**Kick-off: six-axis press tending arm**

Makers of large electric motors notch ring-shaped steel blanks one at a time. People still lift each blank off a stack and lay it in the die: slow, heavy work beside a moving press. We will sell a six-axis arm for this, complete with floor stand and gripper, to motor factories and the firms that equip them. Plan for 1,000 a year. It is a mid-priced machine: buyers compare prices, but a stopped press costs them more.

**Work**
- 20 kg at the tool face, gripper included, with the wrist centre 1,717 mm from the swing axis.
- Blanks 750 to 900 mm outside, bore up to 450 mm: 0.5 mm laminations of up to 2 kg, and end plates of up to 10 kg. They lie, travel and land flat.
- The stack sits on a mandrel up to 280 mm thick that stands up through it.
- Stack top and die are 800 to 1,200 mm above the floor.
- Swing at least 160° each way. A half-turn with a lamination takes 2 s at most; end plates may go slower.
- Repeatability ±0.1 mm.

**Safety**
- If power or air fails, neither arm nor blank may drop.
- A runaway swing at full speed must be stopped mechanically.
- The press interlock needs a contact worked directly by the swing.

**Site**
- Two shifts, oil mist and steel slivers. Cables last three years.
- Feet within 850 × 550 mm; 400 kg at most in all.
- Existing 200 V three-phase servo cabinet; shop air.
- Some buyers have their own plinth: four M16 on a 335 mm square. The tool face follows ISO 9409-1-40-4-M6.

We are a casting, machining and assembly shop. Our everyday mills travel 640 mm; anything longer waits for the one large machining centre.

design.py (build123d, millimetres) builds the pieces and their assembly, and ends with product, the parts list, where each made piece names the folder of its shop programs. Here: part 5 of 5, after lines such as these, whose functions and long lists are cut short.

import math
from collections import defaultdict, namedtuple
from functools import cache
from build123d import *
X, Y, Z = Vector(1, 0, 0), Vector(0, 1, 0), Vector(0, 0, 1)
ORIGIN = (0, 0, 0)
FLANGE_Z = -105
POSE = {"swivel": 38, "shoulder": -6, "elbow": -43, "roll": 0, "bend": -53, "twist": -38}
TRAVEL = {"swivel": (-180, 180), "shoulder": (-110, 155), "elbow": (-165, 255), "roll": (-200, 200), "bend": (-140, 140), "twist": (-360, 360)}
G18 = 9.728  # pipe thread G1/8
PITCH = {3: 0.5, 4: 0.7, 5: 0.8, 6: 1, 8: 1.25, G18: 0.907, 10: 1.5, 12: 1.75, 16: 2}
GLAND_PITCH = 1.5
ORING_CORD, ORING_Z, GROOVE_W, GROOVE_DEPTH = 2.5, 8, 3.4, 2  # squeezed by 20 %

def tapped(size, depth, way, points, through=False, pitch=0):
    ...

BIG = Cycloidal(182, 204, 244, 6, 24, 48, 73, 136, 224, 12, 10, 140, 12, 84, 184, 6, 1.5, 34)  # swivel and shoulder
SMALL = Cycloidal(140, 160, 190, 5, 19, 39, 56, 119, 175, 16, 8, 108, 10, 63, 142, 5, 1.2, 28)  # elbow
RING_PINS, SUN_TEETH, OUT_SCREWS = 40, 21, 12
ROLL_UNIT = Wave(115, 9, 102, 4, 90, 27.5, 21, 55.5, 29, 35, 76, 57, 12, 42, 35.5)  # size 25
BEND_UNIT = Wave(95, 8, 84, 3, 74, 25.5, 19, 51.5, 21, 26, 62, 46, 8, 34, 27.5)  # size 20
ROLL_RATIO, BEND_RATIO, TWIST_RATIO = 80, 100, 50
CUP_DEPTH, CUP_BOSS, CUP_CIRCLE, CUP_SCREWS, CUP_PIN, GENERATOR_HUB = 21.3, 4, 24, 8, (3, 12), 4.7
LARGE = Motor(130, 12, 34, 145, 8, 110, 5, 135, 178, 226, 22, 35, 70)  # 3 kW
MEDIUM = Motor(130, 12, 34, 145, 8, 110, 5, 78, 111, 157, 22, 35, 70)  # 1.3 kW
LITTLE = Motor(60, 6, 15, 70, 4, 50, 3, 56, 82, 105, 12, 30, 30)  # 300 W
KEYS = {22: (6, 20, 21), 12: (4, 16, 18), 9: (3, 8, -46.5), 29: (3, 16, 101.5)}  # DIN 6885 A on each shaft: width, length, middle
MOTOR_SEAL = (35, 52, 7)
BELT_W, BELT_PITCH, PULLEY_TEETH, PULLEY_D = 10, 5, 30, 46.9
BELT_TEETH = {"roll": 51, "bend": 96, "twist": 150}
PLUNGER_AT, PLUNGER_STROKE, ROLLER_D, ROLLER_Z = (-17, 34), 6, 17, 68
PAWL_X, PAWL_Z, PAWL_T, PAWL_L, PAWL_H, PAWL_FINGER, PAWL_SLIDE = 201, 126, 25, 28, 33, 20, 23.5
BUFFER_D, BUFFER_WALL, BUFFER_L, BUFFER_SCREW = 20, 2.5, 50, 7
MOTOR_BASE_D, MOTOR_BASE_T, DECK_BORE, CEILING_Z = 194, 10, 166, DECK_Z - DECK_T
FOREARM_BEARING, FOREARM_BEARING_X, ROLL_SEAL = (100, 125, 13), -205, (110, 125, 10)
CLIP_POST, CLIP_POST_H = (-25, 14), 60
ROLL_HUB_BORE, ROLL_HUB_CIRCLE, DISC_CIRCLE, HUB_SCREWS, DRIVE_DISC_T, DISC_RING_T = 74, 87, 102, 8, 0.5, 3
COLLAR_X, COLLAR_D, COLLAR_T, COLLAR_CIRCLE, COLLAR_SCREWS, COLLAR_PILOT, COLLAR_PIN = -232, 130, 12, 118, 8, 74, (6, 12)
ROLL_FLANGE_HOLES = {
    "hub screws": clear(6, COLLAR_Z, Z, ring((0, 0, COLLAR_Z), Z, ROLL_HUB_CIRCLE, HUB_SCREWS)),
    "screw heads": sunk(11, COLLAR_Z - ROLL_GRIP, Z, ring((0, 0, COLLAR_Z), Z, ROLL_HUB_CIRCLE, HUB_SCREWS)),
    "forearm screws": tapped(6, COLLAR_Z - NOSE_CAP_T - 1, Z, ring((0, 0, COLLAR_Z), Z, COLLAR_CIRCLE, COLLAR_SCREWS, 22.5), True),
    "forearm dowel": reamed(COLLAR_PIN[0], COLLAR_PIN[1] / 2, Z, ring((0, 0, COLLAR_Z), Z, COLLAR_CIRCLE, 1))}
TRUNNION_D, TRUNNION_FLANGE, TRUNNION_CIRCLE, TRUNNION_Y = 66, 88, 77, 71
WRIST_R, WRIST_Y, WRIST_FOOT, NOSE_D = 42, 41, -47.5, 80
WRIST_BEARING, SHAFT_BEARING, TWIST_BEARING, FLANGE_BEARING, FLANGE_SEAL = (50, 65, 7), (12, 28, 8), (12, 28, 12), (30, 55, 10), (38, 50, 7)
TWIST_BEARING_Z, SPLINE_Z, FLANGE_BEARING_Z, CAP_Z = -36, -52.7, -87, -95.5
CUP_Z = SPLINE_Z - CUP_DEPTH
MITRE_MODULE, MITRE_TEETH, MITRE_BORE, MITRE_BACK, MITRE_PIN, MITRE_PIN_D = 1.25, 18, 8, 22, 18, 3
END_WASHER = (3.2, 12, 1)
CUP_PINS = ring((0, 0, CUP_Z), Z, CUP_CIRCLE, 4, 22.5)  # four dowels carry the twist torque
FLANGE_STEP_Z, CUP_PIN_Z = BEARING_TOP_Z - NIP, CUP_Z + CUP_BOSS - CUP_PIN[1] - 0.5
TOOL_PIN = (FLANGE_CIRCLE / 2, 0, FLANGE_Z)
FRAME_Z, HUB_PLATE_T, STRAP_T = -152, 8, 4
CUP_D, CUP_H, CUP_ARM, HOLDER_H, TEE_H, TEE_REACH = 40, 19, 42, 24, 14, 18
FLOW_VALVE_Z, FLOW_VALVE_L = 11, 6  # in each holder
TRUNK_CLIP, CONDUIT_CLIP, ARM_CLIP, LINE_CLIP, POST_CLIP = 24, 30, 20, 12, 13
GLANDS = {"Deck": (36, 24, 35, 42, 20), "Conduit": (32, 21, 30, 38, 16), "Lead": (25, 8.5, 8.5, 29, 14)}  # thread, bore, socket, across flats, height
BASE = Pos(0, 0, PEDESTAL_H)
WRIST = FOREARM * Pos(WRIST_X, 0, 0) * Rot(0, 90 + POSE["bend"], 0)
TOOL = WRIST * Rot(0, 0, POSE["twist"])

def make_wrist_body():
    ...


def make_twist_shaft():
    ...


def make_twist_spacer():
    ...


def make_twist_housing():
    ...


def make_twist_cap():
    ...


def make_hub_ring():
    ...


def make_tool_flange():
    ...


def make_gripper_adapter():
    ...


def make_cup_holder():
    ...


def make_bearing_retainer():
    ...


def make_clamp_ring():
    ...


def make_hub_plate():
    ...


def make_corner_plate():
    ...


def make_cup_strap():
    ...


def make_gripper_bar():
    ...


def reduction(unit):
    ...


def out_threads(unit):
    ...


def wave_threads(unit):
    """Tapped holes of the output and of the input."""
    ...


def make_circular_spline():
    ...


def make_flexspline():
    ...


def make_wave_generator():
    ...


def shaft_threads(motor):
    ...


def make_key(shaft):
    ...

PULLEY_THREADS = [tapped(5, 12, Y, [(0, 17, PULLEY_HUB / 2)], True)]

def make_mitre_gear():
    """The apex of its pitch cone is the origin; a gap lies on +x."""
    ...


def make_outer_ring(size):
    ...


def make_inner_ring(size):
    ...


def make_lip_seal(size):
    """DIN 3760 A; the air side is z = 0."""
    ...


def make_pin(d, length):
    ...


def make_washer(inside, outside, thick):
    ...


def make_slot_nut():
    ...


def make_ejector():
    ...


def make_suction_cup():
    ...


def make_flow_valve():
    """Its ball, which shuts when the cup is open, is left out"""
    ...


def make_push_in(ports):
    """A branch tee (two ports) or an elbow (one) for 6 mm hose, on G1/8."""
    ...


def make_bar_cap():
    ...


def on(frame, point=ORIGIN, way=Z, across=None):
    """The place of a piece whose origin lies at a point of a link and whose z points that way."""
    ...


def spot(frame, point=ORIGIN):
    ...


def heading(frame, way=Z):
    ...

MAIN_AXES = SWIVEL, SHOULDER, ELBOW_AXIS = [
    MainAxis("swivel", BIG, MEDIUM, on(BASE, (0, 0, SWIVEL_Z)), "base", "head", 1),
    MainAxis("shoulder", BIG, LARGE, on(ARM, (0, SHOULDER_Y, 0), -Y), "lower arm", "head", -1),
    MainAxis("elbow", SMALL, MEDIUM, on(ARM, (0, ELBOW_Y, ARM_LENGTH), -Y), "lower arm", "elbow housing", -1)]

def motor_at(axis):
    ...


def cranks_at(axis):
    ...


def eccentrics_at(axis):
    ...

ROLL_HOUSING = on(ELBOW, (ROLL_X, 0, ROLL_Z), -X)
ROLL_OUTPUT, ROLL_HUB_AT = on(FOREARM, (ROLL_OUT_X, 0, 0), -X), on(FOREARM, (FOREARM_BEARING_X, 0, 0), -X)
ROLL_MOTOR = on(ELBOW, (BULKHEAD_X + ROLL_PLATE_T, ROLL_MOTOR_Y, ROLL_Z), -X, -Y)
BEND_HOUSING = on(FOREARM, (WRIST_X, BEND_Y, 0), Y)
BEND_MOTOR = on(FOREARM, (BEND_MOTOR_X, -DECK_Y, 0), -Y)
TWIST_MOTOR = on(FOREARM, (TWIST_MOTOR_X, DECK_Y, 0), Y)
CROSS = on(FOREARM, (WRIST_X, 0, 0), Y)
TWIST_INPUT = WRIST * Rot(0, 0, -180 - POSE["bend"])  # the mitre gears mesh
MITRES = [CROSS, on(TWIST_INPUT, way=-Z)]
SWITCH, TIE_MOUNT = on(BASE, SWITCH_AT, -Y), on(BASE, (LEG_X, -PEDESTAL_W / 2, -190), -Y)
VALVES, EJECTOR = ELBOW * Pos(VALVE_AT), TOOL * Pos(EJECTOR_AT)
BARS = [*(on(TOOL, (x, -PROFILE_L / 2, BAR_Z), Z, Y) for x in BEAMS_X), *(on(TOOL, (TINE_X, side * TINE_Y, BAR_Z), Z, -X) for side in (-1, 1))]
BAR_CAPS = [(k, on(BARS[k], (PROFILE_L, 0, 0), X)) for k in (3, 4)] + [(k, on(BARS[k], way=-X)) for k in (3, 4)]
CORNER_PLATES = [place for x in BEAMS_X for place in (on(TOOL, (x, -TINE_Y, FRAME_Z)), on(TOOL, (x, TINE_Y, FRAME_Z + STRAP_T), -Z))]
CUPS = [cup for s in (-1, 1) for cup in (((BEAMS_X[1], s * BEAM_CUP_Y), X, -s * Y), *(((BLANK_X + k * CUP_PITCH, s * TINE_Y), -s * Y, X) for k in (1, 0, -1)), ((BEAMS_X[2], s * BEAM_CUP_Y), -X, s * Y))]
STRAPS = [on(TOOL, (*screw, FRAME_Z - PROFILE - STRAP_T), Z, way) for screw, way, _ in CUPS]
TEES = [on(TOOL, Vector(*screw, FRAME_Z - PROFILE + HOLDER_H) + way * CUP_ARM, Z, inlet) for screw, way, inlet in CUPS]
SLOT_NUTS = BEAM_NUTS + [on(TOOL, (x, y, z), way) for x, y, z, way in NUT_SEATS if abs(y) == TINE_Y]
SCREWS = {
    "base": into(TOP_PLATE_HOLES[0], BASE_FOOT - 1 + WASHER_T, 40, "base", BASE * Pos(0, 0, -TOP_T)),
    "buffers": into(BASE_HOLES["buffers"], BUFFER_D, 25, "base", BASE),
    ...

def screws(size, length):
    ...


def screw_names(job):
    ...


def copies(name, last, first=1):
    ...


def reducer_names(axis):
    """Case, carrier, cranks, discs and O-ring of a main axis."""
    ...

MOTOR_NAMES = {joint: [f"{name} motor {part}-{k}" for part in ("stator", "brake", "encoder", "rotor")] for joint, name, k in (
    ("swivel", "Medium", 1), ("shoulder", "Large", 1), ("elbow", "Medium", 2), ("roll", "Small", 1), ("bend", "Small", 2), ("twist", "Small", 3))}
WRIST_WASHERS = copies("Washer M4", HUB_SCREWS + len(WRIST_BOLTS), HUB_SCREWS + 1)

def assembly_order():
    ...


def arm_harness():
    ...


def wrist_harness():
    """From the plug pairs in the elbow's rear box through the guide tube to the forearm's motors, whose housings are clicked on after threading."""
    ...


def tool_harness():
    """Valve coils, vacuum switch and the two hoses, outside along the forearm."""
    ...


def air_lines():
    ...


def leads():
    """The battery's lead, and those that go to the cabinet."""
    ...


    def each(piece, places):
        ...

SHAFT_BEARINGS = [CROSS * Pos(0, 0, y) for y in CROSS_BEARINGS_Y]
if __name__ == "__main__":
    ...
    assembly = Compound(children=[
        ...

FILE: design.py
        *each(make_outer_ring(SHAFT_BEARING), SHAFT_BEARINGS),  # Shaft bearing outer ring
        *each(make_inner_ring(SHAFT_BEARING), SHAFT_BEARINGS),  # Shaft bearing inner ring
        *each(make_bearing_retainer(), [CROSS * Pos(0, 0, TRUNNION_Y), on(WRIST, (0, 0, TWIST_BEARING_Z), -Z)]),  # Bearing retainer
        *each(make_mitre_gear(), MITRES),  # Mitre gear
        *each(make_pin(MITRE_PIN_D, 16), [on(place, (-8, 0, MITRE_PIN), X) for place in MITRES]),  # Spring pin

        WRIST * make_wrist_body(),  # Wrist body-1
        on(WRIST, (0, WRIST_Y, 0), -Y) * make_outer_ring(WRIST_BEARING),  # Wrist bearing outer ring-1
        on(WRIST, (0, WRIST_Y, 0), -Y) * make_inner_ring(WRIST_BEARING),  # Wrist bearing inner ring-1
        TWIST_INPUT * make_twist_shaft(),  # Twist shaft-1
        WRIST * Pos(0, 0, TWIST_BEARING_Z) * make_outer_ring(TWIST_BEARING),  # Twist bearing outer ring-1
        WRIST * Pos(0, 0, TWIST_BEARING_Z) * make_inner_ring(TWIST_BEARING),  # Twist bearing inner ring-1
        TWIST_INPUT * make_twist_spacer(),  # Twist spacer-1
        TWIST_INPUT * make_key(9),  # Key 3x8-1
        TWIST_INPUT * make_wave_generator(),  # Wave generator-1
        on(WRIST, (0, 0, SPLINE_Z), -Z) * make_washer(*END_WASHER),  # End washer-1
        WRIST * make_circular_spline(),  # Circular spline-1
        TOOL * make_flexspline(),  # Flexspline-1
        TOOL * Pos(0, 0, CUP_Z + CUP_BOSS) * make_clamp_ring(),  # Clamp ring-1
        WRIST * make_twist_housing(),  # Twist housing-1
        WRIST * make_twist_cap(),  # Twist cap-1
        WRIST * Pos(0, 0, CAP_Z) * make_lip_seal(FLANGE_SEAL),  # Flange seal-1
        WRIST * Pos(0, 0, FLANGE_BEARING_Z) * make_outer_ring(FLANGE_BEARING),  # Flange bearing outer ring-1
        WRIST * Pos(0, 0, FLANGE_BEARING_Z) * make_inner_ring(FLANGE_BEARING),  # Flange bearing inner ring-1
        TOOL * make_hub_ring(),  # Hub ring-1
        *each(make_pin(*CUP_PIN), [TOOL * Pos(x, y, CUP_PIN_Z) for x, y, _ in CUP_PINS]),  # Dowel 3x12
        TOOL * make_tool_flange(),  # Tool flange-1

        *each(make_pin(*COLLAR_PIN), [place * Pos(0, 0, -6) for place in (TOOL * Pos(TOOL_PIN), ROLL_HUB_AT * Pos(ROLL_FLANGE_HOLES["forearm dowel"].points[0]))]),  # Dowel 6x12
        TOOL * make_gripper_adapter(),  # Gripper adapter-1
        TOOL * Pos(0, 0, FRAME_Z) * make_hub_plate(),  # Hub plate-1
        *each(make_gripper_bar(), BARS),  # Gripper bar
        *each(make_bar_cap(), [place for _, place in BAR_CAPS]),  # Bar cap
        *each(make_corner_plate(), CORNER_PLATES),  # Corner plate
        *each(make_slot_nut(), SLOT_NUTS),  # Slot nut
        *each(make_cup_strap(), STRAPS),  # Cup strap
        *each(make_suction_cup(), [strap * Pos(CUP_ARM, 0, 0) for strap in STRAPS]),  # Suction cup
        *each(make_cup_holder(), [strap * Pos(CUP_ARM, 0, STRAP_T) for strap in STRAPS]),  # Cup holder
        *each(make_flow_valve(), [strap * Pos(CUP_ARM, 0, STRAP_T + FLOW_VALVE_Z) for strap in STRAPS]),  # Flow valve
        *each(make_push_in(2), TEES[:4] + TEES[5:9]),  # Hose tee
        *each(make_push_in(1), TEES[4::5]),  # Hose elbow
        EJECTOR * make_ejector(),  # Ejector-1

        *screws(3, 6),  # Screw M3x6
        *screws(3, 8),  # Screw M3x8
        *screws(3, 14),  # Screw M3x14
        *screws(3, 50),  # Screw M3x50
        *screws(4, 6),  # Screw M4x6
        *screws(4, 8),  # Screw M4x8
        *screws(4, 10),  # Screw M4x10
        *screws(4, 12),  # Screw M4x12
        *screws(4, 16),  # Screw M4x16
        *screws(4, 20),  # Screw M4x20
        *screws(4, 25),  # Screw M4x25
        *screws(4, 30),  # Screw M4x30
        *screws(4, 40),  # Screw M4x40
        *screws(5, 8),  # Screw M5x8
        *screws(5, 12),  # Screw M5x12
        *screws(5, 16),  # Screw M5x16
        *screws(5, 20),  # Screw M5x20
        *screws(5, 30),  # Screw M5x30
        *screws(6, 10),  # Screw M6x10
        *screws(6, 12),  # Screw M6x12
        *screws(6, 16),  # Screw M6x16
        *screws(6, 18),  # Screw M6x18
        *screws(6, 20),  # Screw M6x20
        *screws(6, 40),  # Screw M6x40
        *screws(8, 25),  # Screw M8x25
        *screws(8, 35),  # Screw M8x35
        *screws(10, 35),  # Screw M10x35
        *screws(10, 40),  # Screw M10x40
        *screws(12, 40),  # Screw M12x40
        *screws(16, 40),  # Screw M16x40
    ])

    GREY, BLUE_GREY, IVORY = "#c3c6c8 paint", "#8f99a1 paint", "#e8e2d2 paint"
    S235, C45, A356, ALLOY, SHEET, STRIP = "mild steel S235", "steel C45", "aluminium A356", "aluminium 6061-T6", "aluminium 5052-H32", "stainless spring steel 301"
    made = {
        **{name: (S235, IVORY) for name in ("Top plate", "Leg", "Side rail", "Cross rail", "Skid", "End cap", "Foot plate", "Gusset", "Switch bracket")},
        "Locating angle": (S235, "#e0b000 paint"), "Base": ("cast iron", BLUE_GREY), "Stop pawl": ("structural steel S355", "zinc steel"), "Connector plate": (S235, "zinc steel"),
        "Stop buffer": ("aluminium 6063-T6", "aluminium"), "Deck cover": (S235, GREY),
        "Battery box": (A356, BLUE_GREY), "Battery lid": (SHEET, BLUE_GREY), "Battery board": ("FR4", "green plastic"),
        "Turning head": ("ductile iron", GREY), "Motor base": (ALLOY, GREY), "Switch dog": (S235, "zinc steel"), "Input gear": ("case-hardening steel 16MnCr5", "bright steel"),
        "Lower arm": ("ductile iron", GREY), "Arm cover": (S235, GREY),
        "Elbow housing": (A356, GREY), "Barrel cover": (SHEET, GREY), "Rear cover": (A356, GREY), "Valve plate": (SHEET, IVORY),
        **{name: (ALLOY, "aluminium") for name in ("Roll motor plate", "Roll bearing plate", "Roll pulley")}, "Roll shaft": ("alloy steel 42CrMo4", "blackened steel"),
        "Roll hub": (C45, "blackened steel"), "Drive disc": (STRIP, "stainless steel"), "Disc ring": (S235, "zinc steel"), "Nose cap": (ALLOY, GREY),
        "Roll flange": (C45, GREY), "Guide tube": ("aluminium 6063-T6", "aluminium"),
        "Forearm": (A356, GREY), "Forearm cover": (A356, GREY), "Motor slide": (S235, "zinc steel"), "Bend pulley": (ALLOY, "aluminium"), "Trunnion": (ALLOY, "aluminium"),
        "Cross shaft": (C45, "blackened steel"), "Bearing retainer": (S235, "zinc steel"), "Trunnion shim": (STRIP, "stainless steel"),
        "Wrist body": (A356, GREY), "Twist shaft": (C45, "blackened steel"), "Twist housing": (ALLOY, GREY), "Twist cap": (ALLOY, GREY), "Clamp ring": (S235, "zinc steel"), "Tool flange": (C45, "nickel"),
        "Hub ring": (C45, "nickel"), "Twist spacer": (C45, "blackened steel"),
        "Gripper adapter": (ALLOY, "aluminium"), "Gripper bar": ("aluminium 6063-T6", "aluminium"), "Cup holder": (ALLOY, "aluminium"),
        **{name: (SHEET, "aluminium") for name in ("Hub plate", "Corner plate", "Cup strap")}}

    def bought(name, finish, grams, material="steel", threads=()):
        return {"bought": name, "finish": finish, "grams": grams, "material": material, **({"threads": list(threads)} if threads else {})}

    def female(patterns):
        return [{"male": False, "d": h.d, "pitch": h.pitch, "from": p, "to": Vector(p) - h.way * h.depth} for h in patterns for p in h.points]

    def male(d, start, end, pitch=0):
        return [{"male": True, "d": d, "pitch": pitch or PITCH[d], "from": [0, 0, start], "to": [0, 0, end]}]

    pieces = {name: {"folder": name.lower().replace(" ", "_"), "material": material, "finish": finish} for name, (material, finish) in made.items()}
    for name, unit, sold, grams in (("Main reducer", BIG, "cycloidal reducer 110E, 161 to 1, 1078 N m, with main bearings, seal and grease port", (6200, 7100, 520, 1270)),
                                    ("Elbow reducer", SMALL, "cycloidal reducer 40E, 121 to 1, 412 N m, with main bearings, seal and grease port", (3500, 3450, 310, 710))):
        pieces |= {f"{name} case": bought(sold, "blackened steel", grams[0]), f"{name} carrier": bought(sold, "grey steel", grams[1], threads=female(out_threads(unit))),
                   f"{name} crank": bought(sold, "bright steel", grams[2]), f"{name} disc": bought(sold, "ground steel", grams[3]),
                   f"{name} O-ring": {"bought": f"ORING {unit.body - 2 * GROOVE_DEPTH}x{ORING_CORD}", "material": "rubber NBR"}}
    for name, motor, sold, cap, grams in (("Large", LARGE, "AC servo motor 200 V 3 kW 9.5 N m, flange 130", "#6e3436 paint", (7000, 2200, 600, 3200)),
                                          ("Medium", MEDIUM, "AC servo motor 200 V 1.3 kW 4.2 N m, flange 130", "#3a3436 paint", (3700, 1500, 400, 1700)),
                                          ("Small", LITTLE, "AC servo motor 200 V 300 W 0.95 N m, flange 60", "black plastic", (750, 350, 100, 300))):
        sold += ", with 24 V brake and absolute encoder"
        pieces |= {f"{name} motor stator": bought(sold, "black paint", grams[0]), f"{name} motor brake": bought(sold, "black paint", grams[1]),
                   f"{name} motor encoder": bought(sold, cap, grams[2], "aluminium"), f"{name} motor rotor": bought(sold, "bright steel", grams[3], threads=female(shaft_threads(motor)))}
    for name, unit, sold, grams in (("Roll", ROLL_UNIT, "sealed hollow-shaft strain wave gear with crossed rollers, size 25, ratio 80, 63 N m", (1428, 420, 200)),
                                    ("Bend", BEND_UNIT, "sealed hollow-shaft strain wave gear with crossed rollers, size 20, ratio 100, 40 N m, output with two dowel holes", (938, 276, 120))):
        pieces |= {f"{name} reducer housing": bought(sold, "grey steel", grams[0]), f"{name} reducer output": bought(sold, "bright steel", grams[1], threads=female(wave_threads(unit)[0])),
                   f"{name} reducer input": bought(sold, "bright steel", grams[2], threads=female(wave_threads(unit)[1]))}
    for name, sold, grams in (("Roll", "sealed ball bearing 6805-2RS, 25 x 37 x 7", (13, 9)), ("Shaft", "sealed ball bearing 6001-2RS, 12 x 28 x 8", (14, 8)),
                              ("Wrist", "sealed ball bearing 6810-2RS, 50 x 65 x 7", (30, 22)), ("Twist", "double row angular contact ball bearing 3001-2RS, 12 x 28 x 12", (20, 12)),
                              ("Flange", "crossed roller bearing 30 x 55 x 10, split outer ring, 8.36 kN", (71, 49)),
                              ("Forearm", "crossed roller bearing 100 x 125 x 13, split outer ring, 52 kN static", (220, 180))):
        pieces |= {f"{name} bearing {race} ring": bought(sold, "ground steel", g, "bearing steel") for race, g in zip(("outer", "inner"), grams)}
    for name, size, grade, grams in (("Motor", MOTOR_SEAL, "FKM", 18), ("Roll", ROLL_SEAL, "NBR", 45), ("Flange", FLANGE_SEAL, "NBR", 12)):  # the motors run too fast for nitrile
        pieces[f"{name} seal"] = bought("rotary shaft seal {} x {} x {}, type A, {}".format(*size, grade), "black rubber", grams, f"rubber {grade}")
    CUP_SET, LIMIT = "strain wave gear, cup set, size 20, ratio 50, 25 N m, keyed bore 9, cup with four dowel holes", "roller plunger limit switch 24 V 2 A"
    HEAVY = "heavy-duty connector set 10 B, sealed bulkhead housing and angled hood, 250 V, modules with 6 contacts of 16 A and 36 of 10 A"
    pieces |= {
        **{f"Screw M{size}x{length}": {"bought": f"ISO4762 M{size}x{length}"} for size, length, _, _ in SCREWS.values()},
        **{f"Set screw M{size}": {"bought": f"ISO4026 M{size}"} for size in ("4x5", "5x8")},
        **{f"Key {w}x{length}": bought(f"parallel key DIN 6885 A {w} x {w} x {length}", "bright steel", round(w * w * length * 0.0075, 1)) for w, length, _ in KEYS.values()},
        "Dowel 5x16": {"bought": "ISO2338 5x16"}, "Dowel 6x12": {"bought": "ISO2338 6x12"}, "Washer": {"bought": "ISO7089 M16"}, "Washer M4": {"bought": "ISO7089 M4"},
        "Dowel 3x12": bought("hardened dowel pin ISO 8734 3 x 12", "ground steel", 0.7), "Stop pin": bought("hardened dowel pin ISO 8734 20 x 40", "ground steel", 98),
        "Toothed washer": bought("serrated lock washer DIN 6798 A 4.3", "zinc steel", 0.1),  # its teeth are left out
        "Bonded seal": bought("bonded seal M6, 6.7 x 11 x 1, nitrile, 400 bar", "zinc steel", 0.3),  # its steel ring and rubber lip are one piece
        "Motor base O-ring": {"bought": f"ORING {DECK_BORE - 2 * GROOVE_DEPTH}x{ORING_CORD}", "material": "rubber NBR"}, "Blanking screw": {"bought": "ISO4026 M8x8"},
        "Grease plug": {"bought": "ISO4026 M6x8"}, "Spring pin": bought("coiled spring pin ISO 8750 3 x 16", "blackened steel", 0.7),
        "Anchor bolt": bought("concrete anchor bolt M16", "zinc steel", 95), "End washer": bought("mudguard washer 3.2 x 12 x 1", "zinc steel", 0.8),
        "Circular spline": bought(CUP_SET, "grey steel", 130), "Flexspline": bought(CUP_SET, "bright steel", 56), "Wave generator": bought(CUP_SET, "bright steel", 84),
        "Pulley": bought("timing pulley T5, 30 teeth, 10 mm belt, bore 12, keyway", "aluminium", 80, "aluminium", female(PULLEY_THREADS)),
        **{f"{name.capitalize()} belt": bought(f"polyurethane timing belt 10 T5/{teeth * BELT_PITCH} with steel cords, endless, {teeth} teeth", "black rubber", teeth / 8, "rubber") for name, teeth in BELT_TEETH.items()},
        "Mitre gear": bought("hardened mitre bevel gear, module 1.25, 18 teeth, bore 8", "blackened steel", 24),
        "Eye bolt": bought("eye bolt DIN 580 M12, 340 kg", GREY, 163, threads=male(12, 0, -20.5)),
        "Grease nipple": bought("grease nipple DIN 71412 A M6", "zinc steel", 3, threads=male(6, 0, -5.5)),
        "Limit switch": bought(LIMIT, "#35548c paint", 250, "zinc"), "Switch plunger": bought(LIMIT, "blackened steel", 25),
        "Heavy socket": bought(HEAVY, "aluminium", 110, "aluminium"), "Heavy insert": bought(HEAVY, "grey plastic", 70, "PC"),
        "Heavy hood": bought(HEAVY, "aluminium", 260, "aluminium"),
        "User socket": bought("circular connector M12 A, 8 pins, panel, 30 V, 2 A", "nickel", 24, "brass", male(16, 0, -12, GLAND_PITCH)),
        "Air union": bought("push-in bulkhead union for 6 mm hose, M16 x 1.5", "brass", 30, "brass", male(16, 0, -12, GLAND_PITCH)),
        "Spare union": bought("push-in bulkhead union for 6 mm hose, M16 x 1.5, with blanking plug", "brass", 31, "brass", male(16, 0, -12, GLAND_PITCH)),
        "Lock nut M16": bought("gland lock nut M16 x 1.5", "nickel", 5, "brass", female([tapped(16, 4, -Z, [ORIGIN], pitch=GLAND_PITCH)])),
        **{f"{name} gland": bought(f"split gland M{thread} x 1.5 with a slit multi-hole seal for {inside:g} mm", "black plastic", grams, "PA6", male(thread, 0, -10, GLAND_PITCH))
           for (name, (thread, inside, *_)), grams in zip(GLANDS.items(), (34, 28, 14))},
        **{f"{name} clip": bought(f"P-clip {int(d)} mm, rubber-lined steel", "zinc steel", d * 0.6) for name, d in (("Trunk", TRUNK_CLIP), ("Conduit", CONDUIT_CLIP), ("Arm", ARM_CLIP), ("Line", LINE_CLIP), ("Post", POST_CLIP))},
        "Clip post": bought("hexagon spacer M5 x 60, male and female", "zinc steel", 25, threads=male(5, 0, -8) + female([tapped(5, 10, Z, [(0, 0, CLIP_POST_H)])])),
        "Tie mount": bought("self-adhesive cable tie mount 28 x 28", "black plastic", 2, "PA6"),
        "Cable bush": bought("split cable grommet for an 18 mm bore", "black rubber", 3, "rubber NBR"),
        "Tube bush": bought("flanged plastic plain bush 20 x 22 x 6, flange 28", "dark grey plastic", 1, "PA6"),
        "Edge bush": bought("flanged plastic plain bush 16 x 18 x 6, flange 24", "dark grey plastic", 0.8, "PA6"),
        "Battery pack": bought("primary lithium battery pack 3.6 V, 2 x ER14505, with fuse protection and lead", "blue plastic", 40, "plastic"),
        "Valve block": bought("valve manifold, two 3/2 solenoid valves 24 V 1 W, the one for suction normally open", "#e4dccb plastic", 480, "aluminium"),
        "Ejector": bought("vacuum ejector with non-return valve, blow-off and vacuum switch 24 V", "white plastic", 210, "aluminium"),  # the blank stays on when power or air fails
        "Flow valve": bought("screw-in vacuum flow valve G1/8, shuts off an open cup", "brass", 3, "brass", male(G18, 0, FLOW_VALVE_L)),
        "Suction cup": bought("flat suction pad for sheet metal, 40 mm, nitrile, 42 N, long G1/8 stud", "black rubber", 19, "rubber NBR", male(G18, 0, 14)),  # its stud is brass
        "Hose tee": bought("push-in branch tee G1/8 for 6 mm hose", "white plastic", 12, "PBT", male(G18, 0, -6)),
        "Hose elbow": bought("push-in elbow G1/8 for 6 mm hose", "white plastic", 10, "PBT", male(G18, 0, -6)),
        "Slot nut": bought("T-slot nut, slot 8, M6", "zinc steel", 9, threads=female([tapped(6, 6, Z, [ORIGIN])])),
        "Bar cap": bought("end cap for 30 x 30 extrusion", "black plastic", 3, "PA6")}

    bodies = {
        "base": [],
        "head": ["Turning head-1", "Motor base-1", "Motor base O-ring-1", "Switch dog-1", "Stop pin-1", "Deck cover-1", *copies("Eye bolt", 2), "Deck gland-1", "Trunk clip-2", "Conduit clip-1",
                 *copies("Grease plug", 3)],
        "lower arm": ["Lower arm-1", "Arm cover-1", "Conduit gland-1", "Arm clip-1", "Conduit clip-2", "Toothed washer-3"],
        "elbow housing": ["Elbow housing-1", *copies("Barrel cover", 2), "Rear cover-1", "Lead gland-1", "Conduit gland-2", "User socket-2", "Air union-2", "Valve plate-1", "Valve block-1",
                          *copies("Line clip", 2), *MOTOR_NAMES["roll"][:3], "Roll motor plate-1", "Roll bearing plate-1", *copies("Dowel 5x16", 2), "Roll bearing outer ring-1", "Roll belt-1",
                          "Roll reducer housing-1", "Forearm bearing outer ring-1", "Nose cap-1", "Roll seal-1", "Clip post-1", "Post clip-1", "Tube bush-1", *copies("Blanking screw", 4), "Grease plug-4"],
        "forearm": ["Forearm-1", "Roll reducer output-1", "Drive disc-1", "Disc ring-1", *copies("Washer M4", HUB_SCREWS), "Roll hub-1", "Forearm bearing inner ring-1", "Roll flange-1", "Dowel 6x12-2",
                    "Guide tube-1", "Cable bush-1", "Edge bush-1", *copies("Forearm cover", 2), *copies("Motor slide", 2), *MOTOR_NAMES["bend"][:3], *MOTOR_NAMES["twist"][:3], "Bend belt-1", "Twist belt-1",
                    "Bend reducer housing-1", "Trunnion-1", "Trunnion shim-1", *copies("Shaft bearing outer ring", 2), "Bearing retainer-1", "Wrist bearing inner ring-1", *copies("Line clip", 5, 3)],
        "wrist": ["Wrist body-1", "Bend reducer output-1", "Wrist bearing outer ring-1", "Twist bearing outer ring-1", "Bearing retainer-2", "Circular spline-1", "Twist housing-1", "Twist cap-1",
                  "Flange seal-1", "Flange bearing outer ring-1", "Dowel 5x16-3", *WRIST_WASHERS, *copies("Grease nipple", 5, 4), *copies("Grease plug", 6, 5)],
        "gripper": ["Tool flange-1", "Flexspline-1", "Clamp ring-1", "Hub ring-1", *copies("Dowel 3x12", 4), "Flange bearing inner ring-1", "Dowel 6x12-1", "Gripper adapter-1", "Hub plate-1",
                    *copies("Gripper bar", len(BARS)), *copies("Bar cap", len(BAR_CAPS)), *copies("Corner plate", len(CORNER_PLATES)), *copies("Slot nut", len(SLOT_NUTS)),
                    *(copy for name in ("Cup strap", "Suction cup", "Cup holder", "Flow valve") for copy in copies(name, len(CUPS))),
                    *copies("Hose tee", len(CUPS) - 2), *copies("Hose elbow", 2), "Ejector-1", "Line clip-6"],
        "roll rotor": ["Small motor rotor-1", "Key 4x16-1", "Pulley-4", "Set screw M5x8-4"],
        "roll input": ["Roll shaft-1", "Roll reducer input-1", "Roll bearing inner ring-1", "Roll pulley-1", "Key 3x16-1", "Set screw M4x5-1"],
        "bend rotor": ["Small motor rotor-2", "Key 4x16-2", "Pulley-1", "Set screw M5x8-1"],
        "bend input": ["Bend reducer input-1", "Bend pulley-1"],
        "twist rotor": ["Small motor rotor-3", "Key 4x16-3", "Pulley-2", "Set screw M5x8-2"],
        "cross shaft": ["Cross shaft-1", "Key 4x16-4", "Pulley-3", "Set screw M5x8-3", *copies("Shaft bearing inner ring", 2), "Mitre gear-1", "Spring pin-1"],
        "twist input": ["Twist shaft-1", "Twist bearing inner ring-1", "Twist spacer-1", "Mitre gear-2", "Spring pin-2", "Key 3x8-1", "Wave generator-1", "End washer-1"],
        "pawl": ["Stop pawl-1"], "plunger": ["Switch plunger-1"]}

    def hinge(name, parent, frame, way=Z, moves=None):
        travel = {"range": [stop - POSE[name] for stop in TRAVEL[name]]} if name in TRAVEL else {}
        return {"name": name, "type": "hinge", "on": parent, "moves": moves or name, "at": spot(frame), "axis": heading(frame, way), **travel}

    def geared(follows, drive, ratio, between, **more):
        return {"follows": follows, "drive": drive, "ratio": ratio, "between": between, **more}

    joints = [
        hinge("swivel", "base", SWIVEL.carrier, moves="head"), hinge("shoulder", "head", SHOULDER.carrier, moves="lower arm"), hinge("elbow", "lower arm", ELBOW_AXIS.carrier, -Z, "elbow housing"),
        hinge("roll", "elbow housing", ROLL_HOUSING, moves="forearm"), hinge("bend", "forearm", CROSS, moves="wrist"), hinge("twist", "wrist", WRIST * Pos(0, 0, FLANGE_BEARING_Z), moves="gripper"),
        hinge("roll input", "elbow housing", ROLL_HOUSING), hinge("roll rotor", "elbow housing", ROLL_MOTOR),
        hinge("bend input", "forearm", BEND_HOUSING), hinge("bend rotor", "forearm", BEND_MOTOR, -Z),
        hinge("twist input", "wrist", WRIST * Pos(0, 0, TWIST_BEARING_Z)),
        hinge("cross shaft", "wrist", SHAFT_BEARINGS[0]),  # it runs in the forearm's trunnion; its turn is counted from the wrist, as the mitre gears see it
        hinge("twist rotor", "forearm", TWIST_MOTOR),
        {"name": "pawl", "type": "slide", "on": "base", "moves": "pawl", "at": spot(BASE, (PAWL_X, 0, PAWL_Z + BUFFER_D / 2)), "axis": [0, 1, 0], "range": [-PAWL_SLIDE, PAWL_SLIDE]},  # not free: the stop pin pushes it, at 181 degrees against a buffer
        {"name": "plunger", "type": "slide", "on": "base", "moves": "plunger", "at": spot(SWITCH, (PLUNGER_AT[0], 45, PLUNGER_AT[1])), "axis": [0, 0, 1], "range": [-PLUNGER_STROKE, 0]}]
    couples = [
        geared("roll input", "roll", -ROLL_RATIO, ["Roll reducer input-1", "Roll reducer output-1"], unit=True),
        {"follows": "roll rotor", "drive": "roll input", "between": ["Pulley-4", "Roll pulley-1"], "belt": "Roll belt-1"},
        geared("bend input", "bend", -BEND_RATIO, ["Bend reducer input-1", "Bend reducer output-1"], unit=True),
        {"follows": "bend rotor", "drive": "bend input", "between": ["Pulley-1", "Bend pulley-1"], "belt": "Bend belt-1"},
        geared("twist input", "twist", -TWIST_RATIO, ["Wave generator-1", "Flexspline-1"], unit=True), geared("cross shaft", "twist input", 1, ["Mitre gear-1", "Mitre gear-2"]),
        {"follows": "twist rotor", "drive": "cross shaft", "between": ["Pulley-2", "Pulley-3"], "belt": "Twist belt-1"}]  # this motor also turns by the bend's angle

    for k, axis in enumerate(MAIN_AXES, 1):
        case, carrier, cranks, discs, o_ring = reducer_names(axis)
        rotor = f"{axis.name} rotor"
        bodies[axis.case_body] += [case, o_ring, *MOTOR_NAMES[axis.name][:3], f"Motor seal-{k}"]
        bodies[axis.carrier_body] += [carrier, f"Grease nipple-{k}"]
        bodies[rotor] = [MOTOR_NAMES[axis.name][3], f"Input gear-{k}", f"Key 6x20-{k}", f"Bonded seal-{k}"]
        for part, parent, ratio, names, places in (("crank", axis.carrier_body, RING_PINS, cranks, cranks_at(axis)), ("disc", f"{axis.name} crank 1", -RING_PINS, discs, eccentrics_at(axis))):
            for n, (copy, place) in enumerate(zip(names, places), 1):
                bodies[f"{axis.name} {part} {n}"] = [copy]
                joints.append(hinge(f"{axis.name} {part} {n}", parent, place))  # a disc rides on all three cranks and only orbits
                couples.append(geared(f"{axis.name} {part} {n}", axis.name, axis.sense * ratio, [copy, case], unit=True))
        joints.append(hinge(rotor, axis.case_body, motor_at(axis), -Z))
        couples.append(geared(rotor, axis.name, -axis.sense * reduction(axis.unit), [f"Input gear-{k}", cranks[0]], planet=True))  # it drives all three cranks; the ratio is that of both stages
    for job, screw_group in SCREWS.items():
        bodies[screw_group.body] += screw_names(job)

    welds = [*(("Top plate-1", name) for name in copies("Leg", 4) + copies("Side rail", 2) + copies("Cross rail", 2)),  # MAG fillet welds
             *((f"Leg-{k}", name) for k in (1, 2, 3, 4) for name in (f"Skid-{2 - k % 2}", f"Side rail-{2 - k % 2}", f"Cross rail-{(k + 1) // 2}")),
             *((f"Skid-{k}", name) for k in (1, 2) for name in (*copies("Cross rail", 5, 3), f"End cap-{k}", f"End cap-{k + 2}", f"Foot plate-{k}", f"Foot plate-{k + 2}")),
             *((f"Gusset-{k}", f"{name}-{k + 2}") for k in (1, 2) for name in ("Foot plate", "End cap")), ("Locating angle-1", "Cross rail-3")]
    # Dowels (m6), spring pins and the rubber rims of seals come oversize, and are drawn at their nominal size
    pressed = [("Motor seal-1", "Motor base-1"), ("Motor seal-2", "Turning head-1"), ("Motor seal-3", "Elbow housing-1"),
               ("Roll seal-1", "Nose cap-1"), ("Flange seal-1", "Twist cap-1"), ("Dowel 5x16-1", "Elbow housing-1"), ("Dowel 5x16-2", "Elbow housing-1"), ("Dowel 6x12-1", "Gripper adapter-1"),
               ("Dowel 5x16-3", "Wrist body-1"), ("Dowel 6x12-2", "Roll flange-1"), *((pin, "Tool flange-1") for pin in copies("Dowel 3x12", 4)),
               ("Roll bearing inner ring-1", "Roll shaft-1"), ("Forearm bearing inner ring-1", "Roll hub-1"), ("Shaft bearing inner ring-1", "Cross shaft-1"), ("Shaft bearing inner ring-2", "Cross shaft-1"),
               ("Twist bearing inner ring-1", "Twist shaft-1"), ("Wrist bearing inner ring-1", "Trunnion-1"),
               ("Flange bearing inner ring-1", "Tool flange-1"), ("Tube bush-1", "Roll bearing plate-1"), ("Edge bush-1", "Guide tube-1"),
               ("Cable bush-1", "Guide tube-1"), ("Spring pin-1", "Cross shaft-1"), ("Spring pin-2", "Twist shaft-1"), *((f"Bar cap-{n}", f"Gripper bar-{k + 1}") for n, (k, _) in enumerate(BAR_CAPS, 1))]

    def level(seconds, shoulder, elbow, **more):
        """A move that keeps the gripper level."""
        return {"move": {"shoulder": shoulder, "elbow": elbow, "bend": shoulder - elbow, **more}, "seconds": seconds}

    product = {
        "name": "Six-axis press tending arm",
        "yearly": 1000,
        "pieces": pieces,
        "bodies": bodies,
        "joins": [*([*pair, "weld"] for pair in welds), *([*pair, "press"] for pair in pressed), ["Guide tube-1", "Roll flange-1", "glue"], ["Tie mount-1", "Leg-3", "glue"],
                  ["Stop pin-1", "Turning head-1", "glue"],  # retaining compound
                  ["Battery pack-1", "Battery box-1", "glue"]],  # a self-adhesive hook-and-loop pad, from which the pack pulls off
        "joints": joints,
        "couples": couples,
        "stops": [{"joint": "pawl", "at": side * PAWL_SLIDE, "between": ["Stop pawl-1", tube]} for tube, side in zip(copies("Stop buffer", 2), (-1, 1))],
        "followers": [{"joint": "plunger", "between": ["Switch plunger-1", "Switch dog-1"], "toward": 1}],
        # Rated and peak are the lesser of the reducer's rating and the motor's torque times ratio and efficiency.
        "drives": [{"joint": joint, "by": MOTOR_NAMES[joint][::3], "rated": rated, "peak": peak, "speed": speed, "brake": True, **({"with": "bend"} if joint == "twist" else {})}
                   for joint, rated, peak, speed in (("swivel", 540, 1500, 170), ("shoulder", 1078, 2695, 170), ("elbow", 405, 1029, 175), ("roll", 52, 137, 355), ("bend", 40, 82, 345), ("twist", 25, 56, 525))],
        "tools": [{"on": "Tool flange-1", "at": spot(TOOL, (0, 0, FLANGE_Z)), "payload_kg": 20}],  # gripper included
        # Every rail but the 3.6 V comes from the control cabinet, which is left out.
        #   200 V three-phase from six servo amplifiers (7, 12, 7, 2, 2 and 2 A): Power lead, Heavy socket-1, harnesses Arm and Wrist, each motor's power plug.
        #   The shoulder has the insert's 16 A module.
        #   24 V, 0.8 A each, from six brake relays: pins 5 and 6 of the same plugs. The brakes close without power.
        #   5 V, 0.15 A each, and serial data from the amplifiers' encoder inputs: Feedback lead, Heavy socket-2, a screened cable to each encoder.
        #   24 V, 0.2 A from the I/O unit, for two valve coils and the vacuum switch: Signal leads, User socket-1 and -2, Tool lines. The limit switch has an input of its own.
        #   3.6 V from Battery pack-1 through Battery board-1 keeps the encoders' turn counts.
        #   Earth goes to a screw on the connector plate, from a second one to a bare boss in the lower arm, and to each motor, whose flange earths its link.
        #   The stop buttons on cabinet and pendant open the amplifiers' contactors and the brake relays.
        "harnesses": [arm_harness(), wrist_harness(), tool_harness(), *air_lines(), *leads()],
        "order": assembly_order(),
        "tolerances": {"together": [["Hub ring", "Tool flange"]]},  # screwed to their cup and reamed through its dowel holes; the three stay a set
        "show": [level(1, 24, -6, swivel=46), {"move": {"roll": 12}, "seconds": 0.4}, level(0.8, -8, 4, roll=0), {"move": {"swivel": -145, "twist": 38}, "seconds": 1.6},
                 level(1, 42, 48), level(0.8, -8, 4), level(1.4, 0, 0, swivel=0, twist=0)],
        "stands": False,
        "mounted": copies("Foot plate", 4) + copies("Anchor bolt", 4),
        "spec": {"grams": 350000,
                 "volts": 200, "watts": 2800,  # the cabinet's supply is 2.8 kVA, three-phase
                 "mates": [["Tool flange-1", "PCD 40"], ["Base-1", "holes 335"]],
                 # One of the ten cups; the 0.8 bar are below the air outside
                 "flows": [{"of": "air", "bar": 0.8, "in": spot(TEES[2], (0, 0, -HOLDER_H - STRAP_T - 6)), "out": spot(TEES[2], (TEE_REACH - 2, 0, TEE_H)), "bore": 3}]}}
